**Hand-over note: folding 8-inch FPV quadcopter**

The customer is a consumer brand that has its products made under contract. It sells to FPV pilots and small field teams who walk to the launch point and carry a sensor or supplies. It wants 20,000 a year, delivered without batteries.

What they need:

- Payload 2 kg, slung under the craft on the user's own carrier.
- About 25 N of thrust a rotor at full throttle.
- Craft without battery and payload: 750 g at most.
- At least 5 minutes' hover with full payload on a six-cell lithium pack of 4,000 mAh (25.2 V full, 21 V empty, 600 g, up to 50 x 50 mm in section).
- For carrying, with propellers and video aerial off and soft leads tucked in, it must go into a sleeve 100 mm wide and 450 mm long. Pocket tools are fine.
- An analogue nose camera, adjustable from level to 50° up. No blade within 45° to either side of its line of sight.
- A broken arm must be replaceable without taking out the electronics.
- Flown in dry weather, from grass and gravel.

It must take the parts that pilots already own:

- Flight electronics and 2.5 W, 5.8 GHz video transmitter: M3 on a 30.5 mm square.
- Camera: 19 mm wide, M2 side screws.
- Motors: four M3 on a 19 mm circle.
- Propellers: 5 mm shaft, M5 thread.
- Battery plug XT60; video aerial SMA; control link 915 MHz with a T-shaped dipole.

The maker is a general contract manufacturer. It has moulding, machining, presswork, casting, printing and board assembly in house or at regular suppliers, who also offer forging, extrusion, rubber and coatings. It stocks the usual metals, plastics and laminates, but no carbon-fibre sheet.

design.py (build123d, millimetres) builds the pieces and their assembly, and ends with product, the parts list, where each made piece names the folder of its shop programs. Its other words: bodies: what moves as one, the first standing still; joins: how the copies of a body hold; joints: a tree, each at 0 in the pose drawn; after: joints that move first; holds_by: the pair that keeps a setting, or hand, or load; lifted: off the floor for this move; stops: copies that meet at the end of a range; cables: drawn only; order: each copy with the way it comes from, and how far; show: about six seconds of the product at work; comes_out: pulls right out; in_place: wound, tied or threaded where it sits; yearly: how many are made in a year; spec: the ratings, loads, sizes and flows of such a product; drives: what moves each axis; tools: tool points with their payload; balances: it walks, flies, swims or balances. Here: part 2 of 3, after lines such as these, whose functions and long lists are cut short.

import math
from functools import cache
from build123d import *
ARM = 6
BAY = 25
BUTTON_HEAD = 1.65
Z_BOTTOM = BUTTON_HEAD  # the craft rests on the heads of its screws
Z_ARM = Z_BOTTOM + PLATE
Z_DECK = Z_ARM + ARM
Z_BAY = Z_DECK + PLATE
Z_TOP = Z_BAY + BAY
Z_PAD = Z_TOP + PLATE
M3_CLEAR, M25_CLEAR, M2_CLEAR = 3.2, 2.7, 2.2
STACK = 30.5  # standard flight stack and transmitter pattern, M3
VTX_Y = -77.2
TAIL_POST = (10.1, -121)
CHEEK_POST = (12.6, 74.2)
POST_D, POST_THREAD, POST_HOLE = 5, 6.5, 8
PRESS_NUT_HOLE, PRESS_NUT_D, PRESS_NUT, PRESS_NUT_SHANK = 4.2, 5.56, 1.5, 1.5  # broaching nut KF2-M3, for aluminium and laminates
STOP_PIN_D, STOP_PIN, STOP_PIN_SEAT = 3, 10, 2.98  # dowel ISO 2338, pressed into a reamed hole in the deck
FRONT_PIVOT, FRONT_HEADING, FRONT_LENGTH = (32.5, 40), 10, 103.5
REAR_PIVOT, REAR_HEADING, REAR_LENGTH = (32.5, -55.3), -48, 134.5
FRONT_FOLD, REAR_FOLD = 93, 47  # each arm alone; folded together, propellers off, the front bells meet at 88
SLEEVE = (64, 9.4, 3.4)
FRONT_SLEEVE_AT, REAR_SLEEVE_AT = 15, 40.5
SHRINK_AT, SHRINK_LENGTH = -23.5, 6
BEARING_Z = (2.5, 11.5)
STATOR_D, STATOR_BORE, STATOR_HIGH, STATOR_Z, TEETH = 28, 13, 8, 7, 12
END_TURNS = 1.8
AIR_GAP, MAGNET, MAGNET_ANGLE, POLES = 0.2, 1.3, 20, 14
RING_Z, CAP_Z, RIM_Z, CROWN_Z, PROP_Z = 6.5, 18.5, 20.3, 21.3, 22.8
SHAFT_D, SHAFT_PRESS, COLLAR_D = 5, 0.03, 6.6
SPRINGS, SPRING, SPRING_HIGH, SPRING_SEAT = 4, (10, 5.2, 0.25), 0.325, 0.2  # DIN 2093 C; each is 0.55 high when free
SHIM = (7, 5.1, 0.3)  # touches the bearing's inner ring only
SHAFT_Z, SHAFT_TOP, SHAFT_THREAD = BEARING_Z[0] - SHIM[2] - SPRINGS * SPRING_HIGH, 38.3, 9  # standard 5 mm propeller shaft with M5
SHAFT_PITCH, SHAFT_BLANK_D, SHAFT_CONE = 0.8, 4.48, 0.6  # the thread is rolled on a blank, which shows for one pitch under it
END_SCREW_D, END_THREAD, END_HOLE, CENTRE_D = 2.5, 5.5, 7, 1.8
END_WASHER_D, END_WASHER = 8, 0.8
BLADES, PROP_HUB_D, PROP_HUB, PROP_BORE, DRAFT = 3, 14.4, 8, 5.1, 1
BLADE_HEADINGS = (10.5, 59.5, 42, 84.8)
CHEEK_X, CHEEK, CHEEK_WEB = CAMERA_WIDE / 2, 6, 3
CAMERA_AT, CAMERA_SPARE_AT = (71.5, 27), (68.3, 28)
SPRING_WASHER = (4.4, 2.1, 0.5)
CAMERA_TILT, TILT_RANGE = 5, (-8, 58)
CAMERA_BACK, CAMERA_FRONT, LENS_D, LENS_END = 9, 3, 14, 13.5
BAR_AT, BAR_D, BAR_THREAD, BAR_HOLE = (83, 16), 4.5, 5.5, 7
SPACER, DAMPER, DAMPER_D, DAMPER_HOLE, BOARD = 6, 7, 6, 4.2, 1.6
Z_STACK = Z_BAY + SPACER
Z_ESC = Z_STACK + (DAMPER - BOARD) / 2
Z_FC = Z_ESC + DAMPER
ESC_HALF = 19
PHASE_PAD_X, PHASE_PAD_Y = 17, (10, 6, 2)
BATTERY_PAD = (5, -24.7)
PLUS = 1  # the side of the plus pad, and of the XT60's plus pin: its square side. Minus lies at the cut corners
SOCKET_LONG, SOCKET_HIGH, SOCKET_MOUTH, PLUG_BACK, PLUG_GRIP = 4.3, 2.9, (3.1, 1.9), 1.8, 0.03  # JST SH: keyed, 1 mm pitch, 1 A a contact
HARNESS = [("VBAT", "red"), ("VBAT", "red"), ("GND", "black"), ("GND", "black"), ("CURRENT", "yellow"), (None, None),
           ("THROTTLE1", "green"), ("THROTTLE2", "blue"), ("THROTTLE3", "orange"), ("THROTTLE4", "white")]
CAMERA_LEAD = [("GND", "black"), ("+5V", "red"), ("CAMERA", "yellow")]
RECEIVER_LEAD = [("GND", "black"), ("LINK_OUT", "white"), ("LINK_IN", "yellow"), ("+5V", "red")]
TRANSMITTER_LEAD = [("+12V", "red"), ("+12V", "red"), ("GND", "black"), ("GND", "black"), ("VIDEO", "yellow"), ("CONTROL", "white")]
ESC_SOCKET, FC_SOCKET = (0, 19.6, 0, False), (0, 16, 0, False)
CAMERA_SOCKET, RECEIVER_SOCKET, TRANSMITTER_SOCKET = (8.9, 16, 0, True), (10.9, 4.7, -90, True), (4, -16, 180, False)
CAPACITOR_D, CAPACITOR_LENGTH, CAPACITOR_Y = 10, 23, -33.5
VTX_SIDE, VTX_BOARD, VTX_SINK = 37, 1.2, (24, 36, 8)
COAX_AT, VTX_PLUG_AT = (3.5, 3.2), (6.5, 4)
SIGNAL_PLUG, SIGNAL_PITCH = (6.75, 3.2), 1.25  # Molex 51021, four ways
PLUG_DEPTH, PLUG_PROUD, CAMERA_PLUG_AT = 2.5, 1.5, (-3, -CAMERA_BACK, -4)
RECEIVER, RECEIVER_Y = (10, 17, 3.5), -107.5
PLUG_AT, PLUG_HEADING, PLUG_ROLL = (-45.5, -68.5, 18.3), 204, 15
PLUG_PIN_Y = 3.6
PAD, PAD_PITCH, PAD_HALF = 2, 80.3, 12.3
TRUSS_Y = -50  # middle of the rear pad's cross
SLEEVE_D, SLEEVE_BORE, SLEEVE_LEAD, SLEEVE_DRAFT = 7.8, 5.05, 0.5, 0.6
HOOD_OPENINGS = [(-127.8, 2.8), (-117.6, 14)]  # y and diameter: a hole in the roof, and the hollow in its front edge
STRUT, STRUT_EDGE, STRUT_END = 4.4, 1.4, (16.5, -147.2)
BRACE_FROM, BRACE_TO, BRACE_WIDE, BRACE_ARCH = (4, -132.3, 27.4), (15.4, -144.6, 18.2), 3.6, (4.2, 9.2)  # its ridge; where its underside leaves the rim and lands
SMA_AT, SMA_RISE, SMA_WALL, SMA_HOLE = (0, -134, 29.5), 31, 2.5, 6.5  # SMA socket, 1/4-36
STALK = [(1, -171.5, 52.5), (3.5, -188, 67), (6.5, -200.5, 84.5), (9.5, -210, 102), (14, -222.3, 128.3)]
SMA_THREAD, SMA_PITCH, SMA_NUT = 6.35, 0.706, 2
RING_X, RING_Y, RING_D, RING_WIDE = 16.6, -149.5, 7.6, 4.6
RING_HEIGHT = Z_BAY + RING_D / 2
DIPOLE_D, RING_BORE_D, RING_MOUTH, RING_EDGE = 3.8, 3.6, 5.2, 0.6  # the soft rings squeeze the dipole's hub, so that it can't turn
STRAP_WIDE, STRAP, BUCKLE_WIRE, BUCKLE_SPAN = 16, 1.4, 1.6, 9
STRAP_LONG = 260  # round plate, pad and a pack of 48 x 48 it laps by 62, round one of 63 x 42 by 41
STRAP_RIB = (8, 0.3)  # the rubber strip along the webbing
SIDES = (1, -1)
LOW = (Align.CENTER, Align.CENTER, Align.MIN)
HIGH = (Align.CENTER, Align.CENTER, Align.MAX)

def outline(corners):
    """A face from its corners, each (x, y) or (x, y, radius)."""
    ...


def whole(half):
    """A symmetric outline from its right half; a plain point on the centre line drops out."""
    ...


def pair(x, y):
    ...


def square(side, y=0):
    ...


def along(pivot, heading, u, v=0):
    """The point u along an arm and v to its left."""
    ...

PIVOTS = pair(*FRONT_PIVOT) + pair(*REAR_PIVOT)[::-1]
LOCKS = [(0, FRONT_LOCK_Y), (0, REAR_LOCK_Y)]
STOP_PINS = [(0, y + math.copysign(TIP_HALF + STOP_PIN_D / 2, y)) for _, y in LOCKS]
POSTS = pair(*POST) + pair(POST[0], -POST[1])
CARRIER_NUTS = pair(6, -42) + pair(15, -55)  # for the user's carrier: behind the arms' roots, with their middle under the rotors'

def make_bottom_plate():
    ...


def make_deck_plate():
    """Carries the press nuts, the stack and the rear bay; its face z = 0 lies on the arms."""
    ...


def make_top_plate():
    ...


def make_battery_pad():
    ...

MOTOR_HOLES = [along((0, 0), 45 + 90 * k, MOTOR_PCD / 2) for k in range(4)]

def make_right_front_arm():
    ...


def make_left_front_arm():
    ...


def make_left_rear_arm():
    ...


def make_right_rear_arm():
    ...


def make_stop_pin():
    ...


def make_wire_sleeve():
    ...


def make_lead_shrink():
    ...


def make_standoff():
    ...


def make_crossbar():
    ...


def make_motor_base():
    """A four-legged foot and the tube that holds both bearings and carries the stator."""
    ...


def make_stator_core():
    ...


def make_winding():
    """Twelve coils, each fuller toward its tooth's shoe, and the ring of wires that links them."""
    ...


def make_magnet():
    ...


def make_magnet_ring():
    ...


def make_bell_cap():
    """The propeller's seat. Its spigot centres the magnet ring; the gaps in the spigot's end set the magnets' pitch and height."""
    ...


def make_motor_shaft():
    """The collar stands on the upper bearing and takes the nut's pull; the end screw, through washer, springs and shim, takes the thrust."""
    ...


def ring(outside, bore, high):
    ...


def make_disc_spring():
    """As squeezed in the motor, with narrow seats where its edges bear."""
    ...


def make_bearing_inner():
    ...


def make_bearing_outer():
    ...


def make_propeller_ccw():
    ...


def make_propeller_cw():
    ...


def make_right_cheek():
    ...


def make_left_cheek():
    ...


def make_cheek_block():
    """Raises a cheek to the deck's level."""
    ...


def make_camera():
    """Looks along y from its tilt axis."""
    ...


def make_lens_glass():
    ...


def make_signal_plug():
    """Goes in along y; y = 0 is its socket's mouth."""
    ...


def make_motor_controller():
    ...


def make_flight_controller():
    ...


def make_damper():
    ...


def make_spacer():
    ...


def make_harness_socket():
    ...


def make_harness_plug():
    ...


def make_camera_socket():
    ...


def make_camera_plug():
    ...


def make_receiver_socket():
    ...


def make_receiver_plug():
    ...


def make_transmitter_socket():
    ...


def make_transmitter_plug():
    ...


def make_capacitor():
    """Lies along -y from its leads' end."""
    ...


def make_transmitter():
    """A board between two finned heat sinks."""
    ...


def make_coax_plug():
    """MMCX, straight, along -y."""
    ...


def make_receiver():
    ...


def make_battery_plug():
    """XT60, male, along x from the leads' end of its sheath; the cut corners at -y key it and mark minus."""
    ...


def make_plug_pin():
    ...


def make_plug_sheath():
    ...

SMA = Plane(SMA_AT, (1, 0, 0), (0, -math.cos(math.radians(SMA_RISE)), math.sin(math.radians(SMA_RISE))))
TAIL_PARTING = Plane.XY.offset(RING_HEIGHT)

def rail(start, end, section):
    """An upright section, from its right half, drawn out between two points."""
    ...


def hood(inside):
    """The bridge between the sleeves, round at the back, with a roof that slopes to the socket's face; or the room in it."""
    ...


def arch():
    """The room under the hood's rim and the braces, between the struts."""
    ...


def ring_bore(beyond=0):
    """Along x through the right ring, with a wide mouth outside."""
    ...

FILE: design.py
def make_tail_mount():
    """Moulded in TPU. It slides over the tail standoffs; its hood holds the antenna's socket, and two closed rings on struts hold the dipole."""
    x, y = TAIL_POST
    slope, half, brace = math.tan(math.radians(SLEEVE_DRAFT)), STRUT / 2, BRACE_WIDE / 2
    r, bore, mouth = SLEEVE_D / 2, SLEEVE_BORE / 2, SLEEVE_BORE / 2 + slope * BAY / 2
    ring_half, ring_r = RING_WIDE / 2, RING_D / 2
    with BuildPart() as bridge:
        add(hood(False))
        for side in SIDES:
            add(rail(*((side * p[0], *p[1:]) for p in (BRACE_FROM, BRACE_TO)), [(brace - 1, 0), (brace - 0.2, -1), (brace + 0.1, -BAY / 2)]))
        split(bisect_by=TAIL_PARTING)
        add([arch(), hood(True)], mode=Mode.SUBTRACT)
        with BuildSketch(SMA):
            Circle(SMA_HOLE / 2)
        extrude(amount=-SMA_WALL, mode=Mode.SUBTRACT)
        for at, d in HOOD_OPENINGS:
            with Locations((0, at, Z_TOP)):
                Cone(d / 2 - 0.1, d / 2 + 0.1, BAY / 4, align=HIGH, mode=Mode.SUBTRACT)
    with BuildPart() as leg:
        with BuildSketch(Plane.XZ.offset(-y)):
            with Locations((x, 0)):
                add(outline([(0, Z_BAY), (r - slope * (RING_HEIGHT - Z_BAY), Z_BAY), (r, RING_HEIGHT), (r - slope * (Z_TOP - RING_HEIGHT), Z_TOP), (0, Z_TOP)]))
        revolve(axis=Axis((x, y, 0), (0, 0, 1)))
        add(rail((x, y, RING_HEIGHT), (*STRUT_END, RING_HEIGHT), [(half - STRUT_EDGE, half), (half, half - STRUT_EDGE), (half, STRUT_EDGE - half), (half - STRUT_EDGE, -half)]))
        with BuildSketch(TAIL_PARTING):
            with Locations((RING_X, RING_Y)):
                add(outline(whole([(ring_half, 0), (ring_half, ring_r - RING_EDGE), (ring_half - RING_EDGE, ring_r)])))
        revolve(axis=Axis((0, RING_Y, RING_HEIGHT), (1, 0, 0)))
    with BuildPart() as bores:
        with BuildSketch(Plane.XZ.offset(-y)):
            with Locations((x, 0)):
                add(outline([(0, Z_BAY), (mouth + SLEEVE_LEAD, Z_BAY), (mouth, Z_BAY + SLEEVE_LEAD), (bore, Z_BAY + BAY / 2), (mouth, Z_TOP), (0, Z_TOP)]))
        revolve(axis=Axis((x, y, 0), (0, 0, 1)))
        add(ring_bore(1))
    with BuildPart() as mount:
        add([bridge.part, leg.part, leg.part.mirror(Plane.YZ)])
        add([bores.part, bores.part.mirror(Plane.YZ)], mode=Mode.SUBTRACT)
    return mount.part


def hexagon(flats, z, high):
    return Solid.extrude(Pos(0, 0, z) * outline([along((0, 0), 60 * k, flats / math.sqrt(3)) for k in range(6)]), (0, 0, high))


def make_sma_socket():
    """z = 0 is the mount's outer face."""
    with BuildPart() as socket:
        with Locations((0, 0, -SMA_WALL)):
            Cylinder(SMA_THREAD / 2, SMA_WALL + 7.5, align=LOW)
            Cylinder(2, 6, align=HIGH)
        add(hexagon(8, -SMA_WALL - 2, 2))
    return socket.part


def make_sma_nut():
    with BuildPart() as nut:
        add(hexagon(8, 0.5, SMA_NUT - 0.5))
        Cylinder(4.7, 0.5, align=LOW)
        Hole(SMA_THREAD / 2)
    return nut.part


def make_antenna_plug():
    with BuildPart() as plug:
        add(hexagon(8, 4, 5.5))
        with Locations((0, 0, 3)):
            Cylinder(3.9, 8, align=LOW)
            Cylinder(SMA_THREAD / 2, 4.5, align=LOW, mode=Mode.SUBTRACT)
    return plug.part


def make_antenna():
    """A bendable coaxial stalk and a fluted cap, in the craft's own coordinates."""
    boot, way = SMA.offset(24), Vector(0.2, -0.41, 0.89).normalized()
    cap = Plane(STALK[-1], z_dir=way)
    with BuildPart() as head:
        with BuildSketch(Plane.XZ):
            add(outline([(0, 0), (2.1, 0), (2.1, 1.2), (2.6, 1.2), (2.6, 2.8), (6.2, 2.8, 0.8), (6.2, 14, 0.6), (4.6, 14), (4.6, 15, 0.6), (0, 15)]))
        revolve(axis=Axis.Z)
        with PolarLocations(10, 4, 20):
            Cylinder(5, 16, align=LOW, mode=Mode.SUBTRACT)
    with BuildPart() as antenna:
        with BuildLine() as stalk:
            Spline(boot.origin, *STALK, tangents=(SMA.z_dir, way))
        with BuildSketch(boot):
            Circle(1.8)
        sweep(path=stalk.line)
        with BuildSketch(Plane(SMA.origin, SMA.x_dir, -SMA.y_dir)):  # the shrunk boot, stepped over the plug's crimp
            add(outline([(0, 11), (3.4, 11), (3.4, 16.5, 1), (2.8, 17.5, 1), (2.8, 21, 1), (2.4, 22, 1), (2.4, 24.5), (0, 24.5)]))
        revolve(axis=Axis(SMA.origin, SMA.z_dir))
        with Locations(cap.offset(-0.5)):
            add(head.part)
    return antenna.part


def make_dipole():
    """915 MHz T antenna; its soft wires bend forward. The origin is the middle of the T."""
    end = RING_X + RING_WIDE / 2 - 0.5
    with BuildPart() as dipole:
        with BuildSketch():
            add(outline([(-end, 0), (-end, DIPOLE_D / 2), (-14.2, DIPOLE_D / 2), (-14.2, 2.3), (-12.5, 2.3), (-12.5, 2), (0, 2.7, 20),
                         (12.5, 2), (12.5, 2.3), (14.2, 2.3), (14.2, DIPOLE_D / 2), (end, DIPOLE_D / 2), (end, 0)]))
        revolve(axis=Axis.X)
        with BuildSketch():
            add(outline(whole([(8, 0), (8, 1.2), (2.3, 2.6, 4), (1.6, 11, 1)])))
        extrude(amount=1.7, both=True)
        for path in ([(end, 0), (35, 1.5), (48, 5), (59.5, 10.5)], [(-end, 0), (-36, -0.8), (-50, 0.5), (-61.5, 3)]):
            with BuildLine() as wire:
                Spline(*path, tangents=((path[0][0], 0), Vector(path[3]) - Vector(path[2]) + Vector(0, 0.8)))
            with BuildSketch(Plane.YZ.offset(path[0][0])):
                Circle(0.75)
            sweep(path=wire.line)
            with Locations(Plane(wire.line @ 1, z_dir=wire.line % 1)):
                Cone(1.4, 1.1, 12.5, align=LOW)
    return dipole.part


# ---- Battery straps, lying slack. Each station is the webbing's middle and the way across it
# A loop runs from the buckle under the top plate and over the pad back to the buckle; the spare webbing is drawn through, folds back and laps on the loop
# Where they would hang into a rotor's disc they lie 2.5 or more clear of the blades
FRONT_BUCKLE = Plane(Pos(-27.8, 13.5, 41) * Rot(0, 0, 34) * Rot(0, 33, 0))
REAR_BUCKLE = Plane(Pos(-26, -105, 30) * Rot(-22, 0, 0) * Rot(0, -27, 0))
Z_STRAP = Z_TOP - STRAP / 2 - 0.02
FRONT_LOOP = [((-17, 21, Z_STRAP - 0.6), (-0.58, 0.81, 0)), ((-8.5, 28.3, Z_STRAP - 0.1), (-0.68, 0.73, 0)), ((0, 36.2, Z_STRAP), (-0.68, 0.73, 0)),
              ((10, 45.5, Z_STRAP), (-0.68, 0.73, 0)), ((17.5, 51.5, Z_STRAP), (-0.45, 0.89, 0)), ((23.5, 50, 40.5), (-0.42, 0.9, 0.1)),
              ((24.5, 42, 46), (-0.55, 0.72, 0.42)), ((19, 32.5, 48.7), (-0.53, 0.67, 0.52)), ((8, 23.3, 48.7), (-0.53, 0.67, 0.52)),
              ((-4, 13.4, 48.7), (-0.53, 0.67, 0.52)), ((-15.5, 3.5, 48.7), (-0.53, 0.67, 0.52)), ((-23, 0.8, 48.2), (-0.53, 0.72, 0.42)),
              ((-30.3, 4.8, 46.6), (-0.55, 0.8, 0.2))]
FRONT_SPARE = [((-34.5, 7, 43.3), (-0.55, 0.82, 0.1)), ((-32, 1.5, 46), (-0.55, 0.78, 0.28)), ((-24, -0.8, 49), (-0.53, 0.72, 0.42)), ((-15.1, 3, 49.7), (-0.53, 0.67, 0.52))]
REAR_LOOP = [((-14, -106.5, Z_STRAP - 1.4), (0, 1, -0.08)), ((-5, -107, Z_STRAP - 0.2), (0, 1, 0)), ((5, -107, Z_STRAP), (0, 1, 0)), ((15, -107, Z_STRAP - 0.2), (0, 1, 0)),
             ((25.5, -104.5, 37.8), (0.2, 1, -0.1)), ((33, -99, 43.5), (0, 0.9, -0.4)), ((28, -89.5, 48.5), (-0.1, 0.75, -0.65)),
             ((14, -83.5, 50), (0, 0.75, -0.66)), ((-3, -83.5, 49.8), (0, 0.8, -0.6)), ((-19, -87.5, 45), (0, 0.82, -0.57)), ((-31, -90.8, 34.1), (0.05, 0.78, -0.62)),
             ((-37.5, -96.8, 28), (0.05, 0.85, -0.52))]
REAR_SPARE = [((-38, -104.5, 24), (0, 0.87, -0.5)), ((-45.5, -103, 23.3), (0, 0.85, -0.52)), ((-49.5, -100, 25.8), (0, 0.82, -0.57)), ((-44, -94.5, 28.2), (0.05, 0.83, -0.55)),
              ((-32, -90, 34.9), (0.05, 0.78, -0.62)), ((-19.6, -86.9, 45.9), (0, 0.82, -0.57)), ((-3.2, -82.8, 50.7), (0, 0.8, -0.6))]


def curve(points, first, last, steps=3):
    """Places and headings on a smooth curve through the points, which starts along first and ends along last."""
    slopes = [first * (points[1] - points[0]).length, *((b - a) / 2 for a, b in zip(points, points[2:])), last * (points[-1] - points[-2]).length]
    for a, b, p, q in zip(points, points[1:], slopes, slopes[1:]):
        for t in (k / steps for k in range(steps)):
            yield (a + (b - a) * (t * t * (3 - 2 * t)) + p * (t * (1 - t) ** 2) + q * (t * t * (t - 1)),
                   (b - a) * (6 * t * (1 - t)) + p * ((1 - t) * (1 - 3 * t)) + q * (t * (3 * t - 2)))
    yield points[-1], last


def band(stations, first, last, section):
    middle = curve([Vector(p) for p, _ in stations], first, last)
    rim = curve([Vector(p) + Vector(w).normalized() for p, w in stations], first, last)
    sections = []
    for (here, way), (beside, _) in zip(middle, rim):
        across = (beside - here).normalized()
        up = way.cross(across).normalized()
        sections.append(Wire.make_polygon([here + across * a + up * b for a, b in section]))
    return Solid.make_loft(sections)


def strap(buckle, loop, spare, lap):
    """Hook-and-loop webbing: one end is sewn round a bar of the buckle; the other is drawn round the second bar, and its tab lies between two stations."""
    eye, rib, top = BUCKLE_WIRE / 2 + STRAP, STRAP_RIB[0] / 2, -STRAP / 2 - STRAP_RIB[1]
    first, last = (buckle.from_local_coords((side * (BUCKLE_SPAN / 2 + eye - 0.8), 0, 0)) for side in SIDES)
    ribbed = whole([(STRAP_WIDE / 2, STRAP / 2), (STRAP_WIDE / 2, -STRAP / 2), (rib + 0.3, -STRAP / 2), (rib, top)])
    plain = whole([(STRAP_WIDE / 2 - 0.3, STRAP / 2), (STRAP_WIDE / 2 - 0.3, -STRAP / 2)])
    with BuildPart() as webbing:
        add(band([(first, buckle.y_dir), *loop, (last, buckle.y_dir)], buckle.x_dir, buckle.x_dir, ribbed))
        with Locations(*[buckle.location * Location((side * BUCKLE_SPAN / 2, 0, 0), (90, 0, 90)) for side in SIDES]):
            Cylinder(eye, STRAP_WIDE + 0.6)
            Cylinder(BUCKLE_WIRE / 2 + 0.1, STRAP_WIDE + 1, mode=Mode.SUBTRACT)
        leaves = buckle.from_local_coords((-BUCKLE_SPAN / 2 - 0.4, 0, 0.5 - eye))
        add(band([(leaves, buckle.y_dir), *spare], -buckle.x_dir, (Vector(spare[-1][0]) - Vector(spare[-2][0])).normalized(), plain))
        start, end, across = Vector(loop[lap[0]][0]), Vector(loop[lap[1]][0]), Vector(loop[lap[0]][1]) * (lap[0] - lap[1])
        half, reach = STRAP_WIDE / 2 + 0.4, (end - start).length + 3
        with BuildSketch(Plane(start, end - start, (end - start).cross(across)).offset(-0.2)):
            add(outline([(-3, -half), (reach, -half, 7.5), (reach, half, 7.5), (-3, half)]))
        extrude(amount=1.6 * STRAP)
    return webbing.part


def make_front_strap():
    return strap(FRONT_BUCKLE, FRONT_LOOP, FRONT_SPARE, (10, 7))


def make_rear_strap():
    return strap(REAR_BUCKLE, REAR_LOOP, REAR_SPARE, (8, 7))


def make_buckle():
    with BuildPart() as buckle:
        with BuildSketch():
            RectangleRounded(BUCKLE_SPAN + BUCKLE_WIRE, STRAP_WIDE + 7, 3)
            RectangleRounded(BUCKLE_SPAN - BUCKLE_WIRE, STRAP_WIDE + 7 - 2 * BUCKLE_WIRE, 3 - BUCKLE_WIRE, mode=Mode.SUBTRACT)
        extrude(amount=BUCKLE_WIRE / 2, both=True)
        chamfer(buckle.edges().filter_by(Plane.XY), 0.5)
    return buckle.part


# ---- Standard fasteners
def screw(d, length, head, key, top):
    tip = 0.12 * d
    with BuildPart() as part:
        with BuildSketch(Plane.XZ):
            add(outline([(0, -length), (d / 2 - tip, -length), (d / 2, tip - length), *head, (0, top)]))
        revolve(axis=Axis.Z)
        add(hexagon(key, top - 0.4 * d, d), mode=Mode.SUBTRACT)
    return part.part


def button_screw(d, length):
    r, high, key = {3: (2.85, BUTTON_HEAD, 2), 2.5: (2.35, 1.4, 1.5)}[d]
    return screw(d, length, [(d / 2, 0), (r, 0), (r, 0.15 * high), (0.8 * r, 0.75 * high, r / 2), (0.42 * r, high)], key, high)


def cap_screw(d, length):
    r, key = {3: (2.75, 2.5), 2: (1.9, 1.5)}[d]
    return screw(d, length, [(d / 2, 0), (r, 0), (r, 0.9 * d), (r - 0.1 * d, d)], key, d)


def sunk_screw(length):
    return screw(3, length, [(1.5, -1.86), (3.36, 0)], 2, 0)


def make_nut():
    with BuildPart() as nut:
        with BuildSketch(Plane.XZ):
            add(outline([(1.5, 0), (2.75, 0), (3.2, 0.34), (3.2, 2.06), (2.75, 2.4), (1.5, 2.4)]))
        revolve(axis=Axis.Z)
        add(hexagon(5.5, 0, 2.4), mode=Mode.INTERSECT)
    return nut.part


def make_press_nut():
    with BuildPart() as nut:
        Cylinder(PRESS_NUT_D / 2, PRESS_NUT, align=LOW)
        Cylinder(PRESS_NUT_HOLE / 2 + 0.05, PRESS_NUT_SHANK, align=HIGH)  # its knurl, 4.68 over the teeth, is drawn plain
        Hole(1.5)
    return nut.part


def make_propeller_nut():
    """DIN 6926 M5, flanged, with a nylon insert."""
    with BuildPart() as nut:
        with BuildSketch(Plane.XZ):
            add(outline([(0, 1), (4.8, 1), (4.8, 4.5), (3.9, 5), (0, 5)]))
        revolve(axis=Axis.Z)
        add(hexagon(8, 1, 4), mode=Mode.INTERSECT)
        with BuildSketch(Plane.XZ):
            add(outline([(0, 0), (5.9, 0), (5.9, 0.9), (3.8, 1.8), (3.8, 7.1, 0.7), (3, 7.1), (3, 6.7), (0, 6.7)]))
        revolve(axis=Axis.Z)
        Hole(SHAFT_D / 2)
    return nut.part


# ---- Places. Arms 1 to 4: front right, front left, rear left, rear right
ARMS = [(1, FRONT_PIVOT, FRONT_HEADING, FRONT_LENGTH), (-1, FRONT_PIVOT, FRONT_HEADING, FRONT_LENGTH),
        (-1, REAR_PIVOT, REAR_HEADING, REAR_LENGTH), (1, REAR_PIVOT, REAR_HEADING, REAR_LENGTH)]
ARM_NAMES = ["front right", "front left", "rear left", "rear right"]
SLEEVE_AT = [FRONT_SLEEVE_AT] * 2 + [REAR_SLEEVE_AT] * 2
HEADINGS = [heading if side > 0 else 180 - heading for side, _, heading, _ in ARMS]
ARM_TOPS = [Location((side * pivot[0], pivot[1], Z_DECK), (0, 0, heading)) for (side, pivot, _, _), heading in zip(ARMS, HEADINGS)]
ARM_PLACES = [top * Pos(0, 0, -ARM) for top in ARM_TOPS]
MOTORS = [top * Pos(length, 0, 0) for top, (*_, length) in zip(ARM_TOPS, ARMS)]
ROTORS = [motor * Rot(0, 0, blade - heading) for motor, blade, heading in zip(MOTORS, BLADE_HEADINGS, HEADINGS)]
CAMERA = Location((0, *CAMERA_AT), (CAMERA_TILT, 0, 0))
TILT_SEATS = [Location((side * (CHEEK_X + CHEEK_WEB), *CAMERA_AT), (0, 90 * side, 0)) for side in SIDES]
PLUG = Location(PLUG_AT, (0, 0, PLUG_HEADING)) * Rot(PLUG_ROLL, 0, 0)
COAX_PLUG = Pos(COAX_AT[0], VTX_Y - VTX_SINK[1] / 2, Z_STACK + COAX_AT[1])
VTX_PLUG = Pos(VTX_PLUG_AT[0], VTX_Y + (VTX_SINK[1] - SOCKET_LONG) / 2, Z_STACK + VTX_PLUG_AT[1] - SOCKET_HIGH / 2)
UP = Rot(180, 0, 0)


def on_board(z, x, y, turn, under):
    return Location((x, y, z + BOARD * (not under)), (0, 0, turn)) * Rot(0, 180 * under, 0)


HARNESS_SEATS = [on_board(Z_ESC, *ESC_SOCKET), on_board(Z_FC, *FC_SOCKET)]
CAMERA_SEAT, RECEIVER_SEAT, TRANSMITTER_SEAT = (on_board(Z_FC, *at) for at in (CAMERA_SOCKET, RECEIVER_SOCKET, TRANSMITTER_SOCKET))

if __name__ == "__main__":
    standoff, block, pad = make_standoff(), make_cheek_block(), make_battery_pad()
    base, core, winding, inner, outer = make_motor_base(), make_stator_core(), make_winding(), make_bearing_inner(), make_bearing_outer()
    cap, magnet_ring, magnet, shaft, prop_nut = make_bell_cap(), make_magnet_ring(), make_magnet(), make_motor_shaft(), make_propeller_nut()
    sleeve, shrink, spacer, damper, nut, press_nut = make_wire_sleeve(), make_lead_shrink(), make_spacer(), make_damper(), make_nut(), make_press_nut()
    socket, plug, pin, buckle, washer = make_harness_socket(), make_harness_plug(), make_plug_pin(), make_buckle(), ring(END_WASHER_D, M25_CLEAR, END_WASHER)
    camera_washer, disc_spring, shim, stop_pin, transmitter_plug = ring(*SPRING_WASHER), make_disc_spring(), ring(*SHIM), make_stop_pin(), make_transmitter_plug()
    m3x6, m3x8, m3x12, m3x14 = (button_screw(3, length) for length in (6, 8, 12, 14))
    post_screw, stack_screw = sunk_screw(8), sunk_screw(25)
    end_screw, bar_screw, motor_screw, camera_screw = button_screw(2.5, 5), button_screw(2.5, 10), cap_screw(3, 10), cap_screw(2, 6)
    assembly = Compound(children=[
        Pos(0, 0, Z_BOTTOM) * make_bottom_plate(),  # Bottom plate-1
        Pos(0, 0, Z_DECK) * make_deck_plate(),  # Deck plate-1
        Pos(0, 0, Z_TOP) * make_top_plate(),  # Top plate-1
        ARM_PLACES[0] * make_right_front_arm(),  # Right front arm-1
        ARM_PLACES[1] * make_left_front_arm(),  # Left front arm-1
        ARM_PLACES[2] * make_left_rear_arm(),  # Left rear arm-1
        ARM_PLACES[3] * make_right_rear_arm(),  # Right rear arm-1
        *[Pos(*at, Z_BAY - STOP_PIN) * stop_pin for at in STOP_PINS],  # Stop pin
        *[top * Pos(0, 0, Z_BOTTOM - Z_DECK) * UP * m3x12 for top in ARM_TOPS],  # Pivot screw
        *[Pos(*at, Z_BOTTOM) * UP * m3x12 for at in LOCKS],  # Lock screw
        *[Pos(*at, Z_BAY) * press_nut for at in PIVOTS + LOCKS],  # Press nut
        *[Pos(*at, Z_ARM) * press_nut for at in CARRIER_NUTS],  # Press nut
        *[Pos(*at, Z_BAY) * standoff for at in POSTS + pair(*TAIL_POST)],  # Standoff
        *[Pos(*at, Z_DECK) * UP * post_screw for at in POSTS],  # Sunk screw
        *[Pos(*at, Z_DECK) * UP * m3x8 for at in pair(*TAIL_POST)],  # Tail screw
        *[Pos(*at, Z_PAD) * m3x8 for at in POSTS + pair(*TAIL_POST)],  # Top screw
        *[Pos(0, TRUSS_Y + k * PAD_PITCH, Z_PAD) * pad for k in range(2)],  # Battery pad
        *[top * Pos(at, 0, 0) * sleeve for top, at in zip(ARM_TOPS, SLEEVE_AT)],  # Wire sleeve
        *[motor * Pos(SHRINK_AT, 0, 0) * shrink for motor in MOTORS],  # Lead shrink
        *[motor * base for motor in MOTORS],  # Motor base
        *[motor * Pos(*at, -ARM) * UP * motor_screw for motor in MOTORS for at in MOTOR_HOLES],  # Motor screw
        *[motor * Pos(0, 0, STATOR_Z) * core for motor in MOTORS],  # Stator core
        *[motor * Pos(0, 0, STATOR_Z) * winding for motor in MOTORS],  # Stator winding
        *[motor * Pos(0, 0, z) * outer for motor in MOTORS for z in BEARING_Z],  # Bearing outer ring
        *[rotor * Pos(0, 0, z) * inner for rotor in ROTORS for z in BEARING_Z],  # Bearing inner ring
        *[rotor * shaft for rotor in ROTORS],  # Motor shaft
        *[rotor * cap for rotor in ROTORS],  # Bell cap
        *[rotor * magnet_ring for rotor in ROTORS],  # Magnet ring
        *[rotor * Location((0, 0, STATOR_Z), (0, 0, 360 / POLES * k)) * magnet for rotor in ROTORS for k in range(POLES)],  # Magnet
        *[rotor * Pos(0, 0, BEARING_Z[0] - SHIM[2]) * shim for rotor in ROTORS],  # Preload shim
        *[rotor * Pos(0, 0, SHAFT_Z + (k + k % 2) * SPRING_HIGH) * Rot(180 * (k % 2), 0, 0) * disc_spring for rotor in ROTORS for k in range(SPRINGS)],  # Preload spring
        *[rotor * Pos(0, 0, SHAFT_Z - END_WASHER) * washer for rotor in ROTORS],  # End washer
        *[rotor * Pos(0, 0, SHAFT_Z - END_WASHER) * UP * end_screw for rotor in ROTORS],  # End screw
        *[rotor * Pos(0, 0, PROP_Z) * make_propeller_ccw() for rotor in ROTORS[0::2]],  # Propeller CCW
        *[rotor * Pos(0, 0, PROP_Z) * make_propeller_cw() for rotor in ROTORS[1::2]],  # Propeller CW
        *[rotor * Pos(0, 0, PROP_Z + PROP_HUB) * prop_nut for rotor in ROTORS],  # Propeller nut
        Pos(CHEEK_X, 0, 0) * make_right_cheek(),  # Right cheek-1
        Pos(-CHEEK_X, 0, 0) * make_left_cheek(),  # Left cheek-1
        *[Pos(*at, Z_ARM) * block for at in pair(*CHEEK_POST)],  # Cheek block
        *[Pos(*at, Z_BOTTOM) * UP * m3x14 for at in pair(*CHEEK_POST)],  # Cheek foot screw
        *[Pos(*at, Z_PAD) * m3x6 for at in pair(*CHEEK_POST)],  # Cheek top screw
        Location((-CHEEK_X, *BAR_AT), (0, 90, 0)) * make_crossbar(),  # Crossbar-1
        *[Location((side * (CHEEK_X + CHEEK), *BAR_AT), (0, 90 * side, 0)) * bar_screw for side in SIDES],  # Crossbar screw
        CAMERA * make_camera(),  # Camera-1
        CAMERA * Pos(0, LENS_END - 1, 0) * make_lens_glass(),  # Lens glass-1
        CAMERA * Pos(*CAMERA_PLUG_AT) * make_signal_plug(),  # Signal plug-1
        *[place * camera_washer for place in TILT_SEATS],  # Camera washer
        *[place * Pos(0, 0, SPRING_WASHER[2]) * camera_screw for place in TILT_SEATS],  # Camera screw
        *[Pos(*at, Z_DECK) * UP * stack_screw for at in square(STACK)],  # Stack screw
        *[Pos(*at, Z_DECK) * UP * m3x14 for at in square(STACK, VTX_Y)],  # Transmitter screw
        *[Pos(*at, Z_BAY) * spacer for at in square(STACK) + square(STACK, VTX_Y)],  # Spacer
        *[Pos(*at, Z_STACK + k * DAMPER) * damper for k in range(2) for at in square(STACK)],  # Damper
        *[Pos(*at, Z_STACK + 2 * DAMPER) * nut for at in square(STACK)],  # Nut
        *[Pos(*at, Z_STACK + VTX_BOARD) * Rot(0, 0, 30) * nut for at in square(STACK, VTX_Y)],  # Nut
        Pos(0, 0, Z_ESC) * make_motor_controller(),  # Motor controller-1
        Pos(0, 0, Z_FC) * make_flight_controller(),  # Flight controller-1
        *[place * socket for place in HARNESS_SEATS],  # Harness socket

        *[place * plug for place in HARNESS_SEATS],  # Harness plug
        CAMERA_SEAT * make_camera_socket(),  # Camera socket-1
        CAMERA_SEAT * make_camera_plug(),  # Camera plug-1
        RECEIVER_SEAT * make_receiver_socket(),  # Receiver socket-1
        RECEIVER_SEAT * make_receiver_plug(),  # Receiver plug-1
        TRANSMITTER_SEAT * make_transmitter_socket(),  # Transmitter socket-1
        *[place * transmitter_plug for place in (TRANSMITTER_SEAT, VTX_PLUG)],  # Transmitter plug
        Pos(0, CAPACITOR_Y, Z_BAY + CAPACITOR_D / 2) * make_capacitor(),  # Capacitor-1
        PLUG * make_battery_plug(),  # Battery plug-1
        PLUG * make_plug_sheath(),  # Plug sheath-1
        *[PLUG * Pos(0, side * PLUG_PIN_Y, 0) * pin for side in SIDES],  # Plug pin
        Pos(0, VTX_Y, Z_STACK) * make_transmitter(),  # Video transmitter-1
        COAX_PLUG * make_coax_plug(),  # Coax plug-1
        Pos(0, RECEIVER_Y, Z_BAY) * make_receiver(),  # Receiver-1
        Location() * make_tail_mount(),  # Tail mount-1
        SMA.location * make_sma_socket(),  # SMA socket-1
        SMA.location * make_sma_nut(),  # SMA nut-1
        SMA.location * make_antenna_plug(),  # Antenna plug-1
        Location() * make_antenna(),  # Video antenna-1
        Pos(0, RING_Y, RING_HEIGHT) * make_dipole(),  # Dipole-1
        Location() * make_front_strap(),  # Front strap-1
        Location() * make_rear_strap(),  # Rear strap-1
        *[plane.location * buckle for plane in (FRONT_BUCKLE, REAR_BUCKLE)],  # Buckle
    ])


# ---- Wiring
def wire(d, finish, stations, first=None, last=None):
    """A lead through (body, point) stations; it leaves along first and arrives along last."""
    spots = [Vector(p) for _, p in stations]
    legs = [(b - a) for a, b in zip(spots, spots[1:])]
    ways = [first or legs[0], *(a.normalized() * b.length + b.normalized() * a.length for a, b in zip(legs, legs[1:])), last or legs[-1]]
    return {"d": d, "finish": finish, "through": [[body, list(p), list(Vector(way).normalized())] for (body, _), p, way in zip(stations, spots, ways)]}


def on_frame(*points):
    return [("frame", p) for p in points]


def spot(place, *at):
    return (place * Pos(*at)).position


PHASE_D, LANE = 2.2, 2.35  # 18 AWG silicone
SIGNAL_D = 0.8  # 28 AWG, with the thickest insulation that a JST SH contact takes
Z_LANE = SLEEVE[2] / 2
UNDER_X, Z_UNDER = 12.8, 14.7  # where a wire levels out under the board
# the middle of three wires from under the board to the arm: x, y, z and heading
FRONT_RUN = [(3.9, 22, 15.3, 86), (5.2, 30, 18.5, 78), (9.5, 40.5, 21.5, 52), (17, 45.3, 21.3, 12), (25.5, 45.5, 18.8, -8), (34, 44, 16.6, -7), (41.5, 43, 14.1, 0)]
REAR_RUN = [(4.5, -23, 15, -79), (7, -30.5, 14.7, -73), (8.9, -38, 14.4, -72), (13, -45.3, 14.2, -48), (26.5, -58.6, 14.4, -44)]


def phase_wire(k, lane):
    """From its pad on the motor controller, over the fold's pivot and through the sleeve to the winding."""
    side, pivot, _, length = ARMS[k]
    fore, arm_body, across = math.copysign(1, pivot[1]), f"{ARM_NAMES[k]} arm", (1 - lane) * LANE
    y, x = fore * PHASE_PAD_Y[lane], 3.7 + across
    turn, drop = UNDER_X - x, Z_ESC + BOARD / 2 - Z_UNDER
    run = [(a, y, z) for a, z in (along((UNDER_X, Z_UNDER + drop), -angle, drop) for angle in (0, 30, 60, 90))]
    run += [(*along((UNDER_X, y + fore * turn), -fore * angle, turn), Z_UNDER) for angle in (120, 150, 180)]
    run += [(*along(p[:2], p[3], 0, -fore * across), p[2]) for p in (FRONT_RUN if fore > 0 else REAR_RUN)]
    v = -fore * side * across
    lying = [(SLEEVE_AT[k] + 1, v + side * 0.2, Z_LANE)] if fore > 0 else [(13, v - side * 4.2, 3.9), (SLEEVE_AT[k] - 4, v, Z_LANE)]
    lying += [(SLEEVE_AT[k] + 7, v, Z_LANE), (length - 30, v, Z_LANE), (length - 21, v, Z_LANE), (length - 17.5, v, Z_LANE + 0.05), (length - 13, v, 2.6), (length - 9.8, v, STATOR_Z - END_TURNS)]
    stations = on_frame(*[(side * a, b, c) for a, b, c in run]) + [(arm_body, spot(ARM_TOPS[k], *p)) for p in lying]
    return wire(PHASE_D, "black rubber", stations, (0, 0, -1))


def phase_end(side, y):
    """A phase wire's tinned end, over the board's edge and soldered flat on its pad."""
    top = Z_ESC + BOARD + 0.8
    stations = on_frame((side * (PHASE_PAD_X - 1), y, top), (side * (ESC_HALF - 0.3), y, top), (side * (ESC_HALF + 1.25), y, Z_ESC + BOARD / 2))
    return wire(1.6, "tin", stations, (side, 0, 0), (0, 0, -1))


def contact(seat, lead, k):
    """Where the wire of pin k + 1 leaves its plug."""
    return spot(seat, (len(lead) - 1) / 2 - k, SOCKET_LONG / 2 + PLUG_BACK, SOCKET_HIGH / 2)


def mouth(seat):
    return spot(seat, 0, 1, 0) - seat.position


def camera_wire(k, colour):
    """The loop behind the camera gives the 14 that its plug moves over the whole tilt."""
    start, n = contact(CAMERA_SEAT, CAMERA_LEAD, k), len(CAMERA_LEAD) - 1 - k
    x = CAMERA_PLUG_AT[0] + SIGNAL_PITCH * (1.5 - n)
    end = [("camera", spot(CAMERA, x, -CAMERA_BACK - PLUG_PROUD, CAMERA_PLUG_AT[2]))]
    run = on_frame(start, (9 - n, 33, 29), (7.5 - n, 45, 29), (7 - n, 54, 24.5), (6.5 - n, 57, 17), (5 - n, 54, 11.5), (2.5 - n, 49, 13.5), (x + 1, 49.5, 19.3), (x, 55, 21.6))
    return wire(SIGNAL_D, f"{colour} rubber", run + end, mouth(CAMERA_SEAT), mouth(CAMERA))


def transmitter_wire(k, colour):
    """Over the battery leads and down to the transmitter."""
    start, end = contact(TRANSMITTER_SEAT, TRANSMITTER_LEAD, k), contact(VTX_PLUG, TRANSMITTER_LEAD, len(TRANSMITTER_LEAD) - 1 - k)
    run = [start, (start.X, -32, start.Z), (start.X + 0.6, -42, 29.6), (end.X - 0.7, -50, 24.9), end]
    return wire(SIGNAL_D, f"{colour} rubber", on_frame(*run), mouth(TRANSMITTER_SEAT), -mouth(VTX_PLUG))


def receiver_wire(k, colour):
    """Out at the stack's right side, back inside the rear damper, and over the transmitter."""
    start, radius = contact(RECEIVER_SEAT, RECEIVER_LEAD, k), 5.8 - k
    turn = [(*along((start.X, start.Y - radius), angle, radius), start.Z) for angle in (45, 0, -45)]
    run = [(12.2 - 0.9 * k, -10.4 + 0.4 * k, start.Z), (11.4 - k, -14, start.Z), (11.6 - k, -24, 27.6), (11.6 - k, -33, 29.3), (12 - k, -46, 32.2), (7 - k, -64, 30.5),
           (-0.5 - k, -90, 29.8), (-0.5 - k, -100.5, 25), (-0.5 - k, -102.5, Z_BAY + RECEIVER[2])]
    return wire(SIGNAL_D, f"{colour} rubber", on_frame(start, *turn, *run), mouth(RECEIVER_SEAT), (0, 0, -1))


def harness_wire(k, colour):
    low, high = (contact(seat, HARNESS, k) for seat in HARNESS_SEATS)
    bend = [(low.X, *along((low.Y, (low.Z + high.Z) / 2), angle, DAMPER / 2)) for angle in (-45, 0, 45, 90)]
    return wire(SIGNAL_D, f"{colour} rubber", on_frame(low, *bend, high), (0, 1, 0), (0, -1, 0))


def pole_colour(side):
    return "red rubber" if side == PLUS else "black rubber"


def battery_wire(side, run):
    start = (side * BATTERY_PAD[0], BATTERY_PAD[1], Z_ESC + BOARD + 1.9)
    return wire(4, pole_colour(side), on_frame(start, *run, spot(PLUG, 0, side * PLUG_PIN_Y, 0)), (0, -1, 0), spot(PLUG, 1, 0, 0) - PLUG.position)


def capacitor_wire(side):
    """A soft 20 AWG tail, soldered under its pad before the board goes in; it lets the board float."""
    start, end = (side * 2.5, CAPACITOR_Y, Z_BAY + CAPACITOR_D / 2), (side * BATTERY_PAD[0], BATTERY_PAD[1] + 1, Z_ESC - 0.9)
    return wire(1.6, pole_colour(side), on_frame(start, end), (0, 1, 0), (0, 1, 0))


# Rails. The battery is sold apart and isn't drawn
#   Battery, 6 cells, 21 to 25.2 V: XT60 and 12 AWG to the motor controller's pads, its 26 V clamp diode and the capacitor; red on the plug's square side.
#     30 A in a loaded hover, 65 A with all motors at rated torque, 140 A for seconds with all at their peak; then the flight controller brings it down to 60 A or less.
#   Motors 1 to 4: a three-phase bridge of 40 V, 1.4 milliohm switches each, three 18 AWG wires, 28 A lasting, 45 A peak.
#     The idle phase gives the rotor's angle; no encoder, brake or fan.
#   10 V, 0.1 A and 3.3 V, 0.05 A, made on the motor controller: its gate drivers and processors.
#   Harness, ten ways: battery voltage and ground on two 1 A contacts each (1.1 A at 21 V), current signal, a spare and four throttle lines.
#   5 V, 1 A, made on the flight controller: camera (3 wires), receiver (4 wires); 3.3 V, 0.2 A from it: processor, inertial sensor and overlay chip.
#   12 V, 1.25 A, made on the flight controller: video transmitter, on two contacts a pole, with video and control (6 wires); coaxial pigtail to the SMA socket.
#   Stop: disarming or loss of the link takes the throttle away; the plug isolates. There is no switch or fuse.
cables = [
    *[phase_wire(k, lane) for k in range(4) for lane in range(3)],
    *[phase_end(side, fore * y) for side in SIDES for fore in SIDES for y in PHASE_PAD_Y],
    battery_wire(-1, [(-6.8, -38, 25.2), (-15.5, -48.5, 24.8), (-31, -57.2, 21)]),
    battery_wire(1, [(1, -41, 25.4), (-12, -52.5, 25), (-28, -62.7, 22.5)]),
    *[capacitor_wire(side) for side in SIDES],
    *[route(k, colour) for route, lead in ((harness_wire, HARNESS), (camera_wire, CAMERA_LEAD), (receiver_wire, RECEIVER_LEAD), (transmitter_wire, TRANSMITTER_LEAD))
      for k, (net, colour) in enumerate(lead) if net],
    wire(1.4, "#c9a98c plastic", on_frame(spot(COAX_PLUG, 0, -17, 0), (4.6, -121, 20.5), *[(*along((0, -127.5), -45 * k, 4.9), 18.7 - 0.45 * k) for k in range(5)], (-5.2, -120.5, 15.3),
                                          (-5.2, -116.4, 16.8), (-4.7, -114.6, 20.3), (-3.5, -116.2, 23.7), (-1.5, -120.4, 24.6), SMA.offset(-SMA_WALL - 6).origin),
         (0, -1, 0), SMA.z_dir),
    wire(1.1, "black rubber", on_frame((0, RING_Y + 11, RING_HEIGHT), (1, -128, 15), (1, RECEIVER_Y - RECEIVER[1] / 2, Z_BAY + 1.8)), (0, 1, 0), (0, 1, 0)),
]


# ---- The product
def copies(name, first, count=1):
    return [f"{name}-{n}" for n in range(first, first + count)]


def share(name, k, count=1):
    """The copies of a piece that belong to arm k."""
    return copies(name, k * count + 1, count)


def put(names, way, travel=30):
    return {"put": [names] if isinstance(names, str) else names, "from": list(way), "travel": travel}


def thread(d, pitch, start, end, male=False):
    return {"male": male, "d": d, "pitch": pitch, "from": list(start), "to": list(end)}


def made(folder, material, finish, **more):
    return {"folder": folder, "material": material, "finish": finish, **more}


def bought(name, finish, material, grams, **more):
    return {"bought": name, "finish": finish, "material": material, "grams": grams, **more}


ABOVE, BELOW, AHEAD, BEHIND, RIGHT, LEFT = (0, 0, 1), (0, 0, -1), (0, 1, 0), (0, -1, 0), (1, 0, 0), (-1, 0, 0)
ARM_COPIES = ["Right front arm-1", "Left front arm-1", "Left rear arm-1", "Right rear arm-1"]
PROPELLERS = ["Propeller CCW-1", "Propeller CW-1", "Propeller CCW-2", "Propeller CW-2"]
HANDS = (1, -1, 1, -1)
THRUST = 25  # newtons a rotor at full throttle
FOLDS = [FRONT_FOLD] * 2 + [REAR_FOLD] * 2
PARKED = [hand * ((heading - blade + 60) % 120 - 60) for hand, heading, blade in zip(HANDS, HEADINGS, BLADE_HEADINGS)]  # one blade points along its arm
ROTOR_NAMES, FOLD_NAMES = ([f"{name} {kind}" for name in ARM_NAMES] for kind in ("rotor", "fold"))
CARBON, BLACK_METAL = "#222224 plastic", "black anodised"
LAMINATE, ALLOY, SHEET_ALLOY, CAST_ALLOY = "phenolic laminate", "aluminium 7075-T6", "aluminium 6061-T6", "aluminium A380"
STATOR = "wound stator 2808, 12 slots, 1350 rpm/V, 25.2 V 45 A"
CAMERA_UNIT = "analogue FPV camera, 19 mm, 5 V 0.5 W"
ANTENNA = "video antenna 5.8 GHz RHCP, SMA"
XT60 = "XT60H plug, male, with sheath, 60 A"
STRAP_UNIT = f"battery strap {STRAP_WIDE} x {STRAP_LONG}, hook and loop, with buckle"
LOCK_NAMES = ["front lock", "rear lock"]
LOCK_PITCH = 0.5
UNSCREWED = 360 * (Z_DECK - Z_BOTTOM + 4) / LOCK_PITCH  # the lock screw is right out
LEADS = {"Harness": HARNESS, "Camera": CAMERA_LEAD, "Receiver": RECEIVER_LEAD, "Transmitter": TRANSMITTER_LEAD}
FC_SOCKETS = ["Harness socket-2", "Camera socket-1", "Receiver socket-1", "Transmitter socket-1"]


def motor_steps(k):
    """Each finished rotor is balanced with putty inside its spigot, to 5 mg, before it goes into its motor. The lower bearing goes on after the rotor, pushed by both rings."""
    (base,), (shaft,), (lower, upper) = share("Motor base", k), share("Motor shaft", k), zip(share("Bearing outer ring", k, 2), share("Bearing inner ring", k, 2))
    rotor = [{"put": share("Bell cap", k)}, put(shaft, BELOW), put(share("Magnet ring", k), BELOW), put(share("Magnet", k, POLES), BELOW)]
    motor = [{"put": [base]}, put(list(upper), ABOVE), put(share("Stator core", k) + share("Stator winding", k), ABOVE),
             put(f"@rotor {k + 1}", ABOVE), put(list(lower), BELOW), *[put(piece, BELOW) for name, count in (("Preload shim", 1), ("Preload spring", SPRINGS), ("End washer", 1), ("End screw", 1))
               for piece in share(name, k, count)[::-1]]]  # the uppermost spring goes on first
    return [{"group": f"rotor {k + 1}", "steps": rotor}, {"group": f"motor {k + 1}", "steps": motor}, put(f"@motor {k + 1}", ABOVE), put(share("Motor screw", k, 4), BELOW)]


def motor_joins(k):
    """Glue on a screw or nut is thread locker, which a key undoes."""
    (base,), (shaft,), (cap,), (magnet_ring,) = (share(name, k) for name in ("Motor base", "Motor shaft", "Bell cap", "Magnet ring"))
    return [*[[outer, base, "press"] for outer in share("Bearing outer ring", k, 2)],
            *[[inner, shaft, "press"] for inner in share("Bearing inner ring", k, 2)],  # a push fit; the balls hold each ring endwise
            *[[screw, base, "glue"] for screw in share("Motor screw", k, 4)],
            [*share("Stator core", k), base, "glue"], [shaft, cap, "press"], [*share("End screw", k), shaft, "glue"], [magnet_ring, cap, "glue"],
            *[[magnet, magnet_ring, "glue"] for magnet in share("Magnet", k, POLES)], [*share("Wire sleeve", k), ARM_COPIES[k], "glue"]]


def board_steps(k, name, fittings):
    steps = [{"put": [f"{name}-1"]}, *fittings, put(share("Damper", k, 4), ABOVE)]
    return [{"group": name, "steps": steps}, put(f"@{name}", ABOVE)]


product = {
    "name": "8-inch FPV quadcopter",
    "yearly": 20000,
    "pieces": {
        "Bottom plate": made("bottom_plate", SHEET_ALLOY, BLACK_METAL),
        "Deck plate": made("deck_plate", SHEET_ALLOY, BLACK_METAL),
        "Top plate": made("top_plate", LAMINATE, CARBON),
        "Right front arm": made("right_front_arm", ALLOY, BLACK_METAL),
        "Left front arm": made("left_front_arm", ALLOY, BLACK_METAL),
        "Left rear arm": made("left_rear_arm", ALLOY, BLACK_METAL),
        "Right rear arm": made("right_rear_arm", ALLOY, BLACK_METAL),
        "Battery pad": made("battery_pad", "rubber CR", "black rubber"),
        "Wire sleeve": made("wire_sleeve", "PVC", "#4a4a4c plastic"),
        "Motor base": made("motor_base", ALLOY, BLACK_METAL),
        "Bell cap": made("bell_cap", ALLOY, BLACK_METAL),
        "Magnet ring": made("magnet_ring", "mild steel S235", "#2a2a2c paint"),
        "Motor shaft": made("motor_shaft", "stainless steel 420", "stainless steel", threads=[
            thread(SHAFT_D, SHAFT_PITCH, (0, 0, SHAFT_TOP), (0, 0, SHAFT_TOP - SHAFT_THREAD), True), thread(END_SCREW_D, 0.45, (0, 0, SHAFT_Z), (0, 0, SHAFT_Z + END_THREAD))]),
        "Propeller CCW": made("propeller_ccw", "PA6-GF30", "#28282a plastic"),
        "Propeller CW": made("propeller_cw", "PA6-GF30", "#28282a plastic"),
        "Right cheek": made("right_cheek", CAST_ALLOY, "aluminium"),
        "Left cheek": made("left_cheek", CAST_ALLOY, "aluminium"),
        "Cheek block": made("cheek_block", "PA6-GF30", "black plastic"),
        "Crossbar": made("crossbar", "aluminium 6061-T6", "gold"),
        "Tail mount": made("tail_mount", "TPU", "black plastic"),
        "Motor controller": made("motor_controller", "FR4", "black plastic"),
        "Flight controller": made("flight_controller", "FR4", "black plastic"),
        "Stator core": bought(STATOR, "#2c3430 paint", "steel", 16),
        "Stator winding": bought(STATOR, "#6a3424 paint", "copper", 10),
        "Magnet": bought("arc magnet N52H, 5 x 8 x 1.3", "nickel", "neodymium", 0.4),
        "Bearing outer ring": {"bought": "BEARING 685"},
        "Bearing inner ring": {"bought": "BEARING 685"},
        "Preload shim": bought("shim washer 5 x 7 x 0.3", "brass", "brass", 0.05),
        "Preload spring": bought("disc spring DIN 2093 C 10 x 5.2 x 0.25", "blackened steel", "steel", 0.11),
        "End washer": bought("washer DIN 9021 M2.5", "blackened steel", "steel", 0.28),
        "End screw": {"bought": "ISO7380 M2.5x5", "finish": "blackened steel"},
        "Propeller nut": bought("flanged lock nut DIN 6926 M5", "blackened steel", "steel", 2, threads=[thread(SHAFT_D, SHAFT_PITCH, (0, 0, 0), (0, 0, 6.7))]),
        "Lead shrink": bought("heat-shrink tube 6 mm", "black plastic", "rubber", 0.1),
        "Motor screw": {"bought": "ISO4762 M3x10", "finish": "blackened steel"},
        "Pivot screw": {"bought": "ISO7380 M3x12", "finish": "stainless steel"},
        "Lock screw": {"bought": "ISO7380 M3x12 with nylon locking patch", "finish": "stainless steel"},
        "Stop pin": {"bought": f"ISO2338 {STOP_PIN_D}x{STOP_PIN}", "finish": "stainless steel"},
        "Standoff": bought("round standoff M3 x 25, 5 across, black anodised", BLACK_METAL, "aluminium", 1.1,
                           threads=[thread(3, 0.5, (0, 0, 0), (0, 0, POST_THREAD)), thread(3, 0.5, (0, 0, BAY), (0, 0, BAY - POST_THREAD))]),
        "Press nut": bought("knurled broaching nut KF2-M3", "blackened steel", "steel", 0.3, threads=[thread(3, 0.5, (0, 0, -PRESS_NUT_SHANK), (0, 0, PRESS_NUT))]),
        "Sunk screw": {"bought": "ISO10642 M3x8", "finish": "blackened steel"},
        "Tail screw": {"bought": "ISO7380 M3x8", "finish": "stainless steel"},
        "Top screw": {"bought": "ISO7380 M3x8", "finish": "stainless steel"},
        "Cheek foot screw": {"bought": "ISO7380 M3x14", "finish": "stainless steel"},
        "Cheek top screw": {"bought": "ISO7380 M3x6", "finish": "stainless steel"},
        "Crossbar screw": {"bought": "ISO7380 M2.5x10", "finish": "blackened steel"},
        "Camera washer": bought("spring washer DIN 127 M2", "blackened steel", "steel", 0.03),
        "Camera screw": {"bought": "ISO4762 M2x6", "finish": "blackened steel"},
        "Stack screw": {"bought": "ISO10642 M3x25", "finish": "blackened steel"},
        "Transmitter screw": {"bought": "ISO7380 M3x14", "finish": "stainless steel"},
        "Nut": {"bought": "ISO4032 M3", "finish": "stainless steel"},
        "Spacer": bought("nylon hexagon spacer M3 x 6", "black plastic", "PA6", 0.12, threads=[thread(3, 0.5, (0, 0, 0), (0, 0, SPACER))]),
        "Damper": bought("silicone stack grommet M3 x 7", "#d8344a rubber", "silicone", 0.15),
        **{f"{name} socket": bought(f"socket JST SM{len(lead):02d}B-SRSS", "white plastic", "PA6", len(lead) / 50) for name, lead in LEADS.items()},
        **{f"{name} plug": bought(f"plug JST SHR-{len(lead):02d}V", "white plastic", "PA6", len(lead) / 100) for name, lead in LEADS.items()},
        "Signal plug": bought("plug Molex 51021-0400", "white plastic", "PA6", 0.05),
        "Capacitor": bought("electrolytic capacitor 1000 uF 35 V, low ESR", "black plastic", "aluminium", 3),
        "Battery plug": bought(XT60, "#e0b23c plastic", "PA6", 1.9),
        "Plug sheath": bought(XT60, "#2c2c2e plastic", "PA6", 1),
        "Plug pin": bought(XT60, "gold", "brass", 0.55),
        "Camera": bought(CAMERA_UNIT, "black plastic", "ABS", 7.5, threads=[thread(2, 0.4, (side * CHEEK_X, 0, 0), (side * (CHEEK_X - 4), 0, 0)) for side in SIDES]),
        "Lens glass": bought(CAMERA_UNIT, "#1c2838 plastic", "glass", 0.3),
        "Video transmitter": bought("video transmitter 5.8 GHz 2.5 W with heat sinks, 7 to 26 V", BLACK_METAL, "aluminium", 23),
        "Coax plug": bought("MMCX plug", "gold", "brass", 0.8),
        "SMA socket": bought("SMA bulkhead socket", "gold", "brass", 2.5, threads=[thread(SMA_THREAD, SMA_PITCH, (0, 0, 7.5), (0, 0, -SMA_WALL), True)]),
        "SMA nut": bought("SMA nut 1/4-36 with washer", "gold", "brass", 0.4, threads=[thread(SMA_THREAD, SMA_PITCH, (0, 0, 0), (0, 0, SMA_NUT))]),
        "Antenna plug": bought(ANTENNA, "gold", "brass", 2.5, threads=[thread(SMA_THREAD, SMA_PITCH, (0, 0, 3), (0, 0, 7.5))]),
        "Video antenna": bought(ANTENNA, "black plastic", "PC", 9.5),
        "Receiver": bought("ExpressLRS receiver 915 MHz, 5 V 0.5 W, sleeved", "black plastic", "FR4", 1),
        "Dipole": bought("T dipole antenna 915 MHz", "black plastic", "TPE", 3.4),
        "Front strap": bought(STRAP_UNIT, "#1a1a1c fabric", "fabric", 3.5),
        "Rear strap": bought(STRAP_UNIT, "#1a1a1c fabric", "fabric", 3.5),
        "Buckle": bought(STRAP_UNIT, "chrome", "steel", 0.9),
    },
    "bodies": {
        "frame": ["Deck plate-1"],
        **{f"{name} arm": [ARM_COPIES[k]] + [c for piece, count in (("Wire sleeve", 1), ("Lead shrink", 1), ("Motor base", 1), ("Motor screw", 4), ("Stator core", 1),
                                                                    ("Stator winding", 1), ("Bearing outer ring", 2)) for c in share(piece, k, count)]
           for k, name in enumerate(ARM_NAMES)},
        **{name: [PROPELLERS[k]] + [c for piece, count in (("Motor shaft", 1), ("Bell cap", 1), ("Magnet ring", 1), ("Magnet", POLES), ("Bearing inner ring", 2),
                                                           ("Preload shim", 1), ("Preload spring", SPRINGS), ("End washer", 1), ("End screw", 1),
                                                           ("Propeller nut", 1)) for c in share(piece, k, count)]
           for k, name in enumerate(ROTOR_NAMES)},
        **{name: share("Lock screw", k) for k, name in enumerate(LOCK_NAMES)},
        "camera": ["Camera-1", "Lens glass-1", "Signal plug-1", *copies("Camera screw", 1, 2)],
    },
    "joins": [
        *[join for k in range(4) for join in motor_joins(k)],
        *[[part, "Deck plate-1", "press"] for part in copies("Press nut", 1, 6) + copies("Stop pin", 1, 2)],
        *[[nut, "Bottom plate-1", "press"] for nut in copies("Press nut", 7, 4)],  # for the user's carrier
        *[[screw, nut, "glue"] for screw, nut in zip(copies("Pivot screw", 1, 4), copies("Press nut", 1, 4))],  # set once to a firm drag, with thread locker
        *[[nut, screw, "glue"] for nut, screw in zip(copies("Nut", 1, 8), copies("Stack screw", 1, 4) + copies("Transmitter screw", 1, 4))],
        *[[pad, "Top plate-1", "glue"] for pad in copies("Battery pad", 1, 2)],
        ["Harness socket-1", "Motor controller-1", "solder"], *[[socket, "Flight controller-1", "solder"] for socket in FC_SOCKETS],
        # Plugs hold by their friction locks
        *[[socket.replace("socket", "plug"), socket, "press"] for socket in ["Harness socket-1", *FC_SOCKETS]],
        ["Signal plug-1", "Camera-1", "press"], ["Transmitter plug-2", "Video transmitter-1", "press"], ["Coax plug-1", "Video transmitter-1", "press"],
        ["Capacitor-1", "Deck plate-1", "glue"], ["Receiver-1", "Deck plate-1", "glue"],  # foam tape
        ["Dipole-1", "Tail mount-1", "press"],
        ["Front strap-1", "Top plate-1", "tie"], ["Rear strap-1", "Top plate-1", "tie"],
    ],
    "joints": [
        # To fold a pair of arms, take its lock screw out
        *[{"name": name, "type": "screw", "on": "frame", "moves": name, "at": [*at, Z_BAY], "axis": list(BELOW), "pitch": LOCK_PITCH,
           "range": [0, UNSCREWED], "comes_out": True, "lifted": True} for name, at in zip(LOCK_NAMES, LOCKS)],
        *[{"name": FOLD_NAMES[k], "type": "hinge", "on": "frame", "moves": f"{name} arm", "at": list(ARM_TOPS[k].position), "axis": [0, 0, HANDS[k]],
           "range": [0, FOLDS[k]], "after": {LOCK_NAMES[k // 2]: UNSCREWED, ROTOR_NAMES[k]: PARKED[k]}, "lifted": True,
           "holds_by": [ARM_COPIES[k], *share("Lock screw", k // 2)]} for k, name in enumerate(ARM_NAMES)],
        *[{"name": ROTOR_NAMES[k], "type": "hinge", "on": f"{name} arm", "moves": ROTOR_NAMES[k], "at": list(spot(MOTORS[k], 0, 0, BEARING_Z[1])), "axis": [0, 0, HANDS[k]]}
          for k, name in enumerate(ARM_NAMES)],
        {"name": "camera tilt", "type": "hinge", "on": "frame", "moves": "camera", "at": [0, *CAMERA_AT], "axis": [1, 0, 0],
         "range": [end - CAMERA_TILT for end in TILT_RANGE], "holds_by": ["Camera screw-1", "Right cheek-1"]},
    ],
    "stops": [{"joint": FOLD_NAMES[k], "at": 0, "between": [ARM_COPIES[k], *share("Stop pin", k // 2)]} for k in range(4)],
    # 1350 rpm a volt gives 7.07 mN m an ampere: 0.2 N m at 28 A, 0.32 at 45 A, and 30,000 rpm unloaded at 22.2 V
    # The propeller takes the peak near 20,000 rpm, at 22 to 25 N; a hover with battery and 2 kg asks 8 N and 0.12 N m of each
    # A full pack would drive it on to 65 A. The flight controller reads the pack's voltage, the shunt, and each rotor's speed back over its
    # throttle line, and holds each motor to 45 A: 77% of the throttle on a full pack, 92% on an empty one
    "drives": [{"joint": ROTOR_NAMES[k], "by": share("Stator core", k) + share("Magnet ring", k), "rated": 0.2, "peak": 0.32, "speed": 180000, "brake": False} for k in range(4)],
    "tools": [{"on": "Bottom plate-1", "at": [0, (CARRIER_NUTS[0][1] + CARRIER_NUTS[2][1]) / 2, Z_BOTTOM], "payload_kg": 2}],
    "balances": True,
    "cables": cables,
    "order": [
        {"group": "deck", "steps": [{"put": ["Deck plate-1"]}, put(copies("Press nut", 1, 6) + copies("Stop pin", 1, 2), ABOVE),
                                    put(copies("Sunk screw", 1, 4) + copies("Tail screw", 1, 2), BELOW), put(copies("Standoff", 1, 6), ABOVE),
                                    put(copies("Stack screw", 1, 4) + copies("Transmitter screw", 1, 4), BELOW), put(copies("Spacer", 1, 8), ABOVE)]},
        # The screws stand in the bottom plate and locate the arms; the stop pins locate the deck; then the screws are run into its nuts
        {"put": ["Bottom plate-1"]}, put(copies("Press nut", 7, 4), ABOVE), put(copies("Pivot screw", 1, 4) + copies("Lock screw", 1, 2), BELOW),
        put(ARM_COPIES[0::3], ABOVE), put(ARM_COPIES[1:3], ABOVE), put("@deck", ABOVE),
        *[step for k in range(4) for step in motor_steps(k)],
        put(copies("Lead shrink", 1, 4), ABOVE), put(copies("Wire sleeve", 1, 4), ABOVE),
        *board_steps(0, "Motor controller", [put("Harness socket-1", ABOVE)]), put("Capacitor-1", ABOVE),
        put(["Battery plug-1", "Plug sheath-1", *copies("Plug pin", 1, 2)], ABOVE),
        *board_steps(1, "Flight controller", [put(FC_SOCKETS[0::3], ABOVE), put(FC_SOCKETS[1:3], BELOW), put("Receiver plug-1", RIGHT, 12)]),
        put(copies("Nut", 1, 4), ABOVE), put([*copies("Harness plug", 1, 2), "Camera plug-1"], AHEAD, 6), put("Transmitter plug-1", BEHIND, 6),
        put("Receiver-1", ABOVE),
        {"group": "transmitter", "steps": [{"put": ["Video transmitter-1"]}, put("Transmitter plug-2", AHEAD), put("Coax plug-1", BEHIND)]},
        put("@transmitter", ABOVE), put(copies("Nut", 5, 4), ABOVE),
        {"group": "tail", "steps": [{"put": ["Tail mount-1"]}, put("SMA socket-1", -SMA.z_dir), put("SMA nut-1", SMA.z_dir),
                                    {"put": ["Dipole-1"], "in_place": "threaded"}]},  # each soft wire goes through its ring, and the struts spring over the hub
        put("@tail", ABOVE, 40),
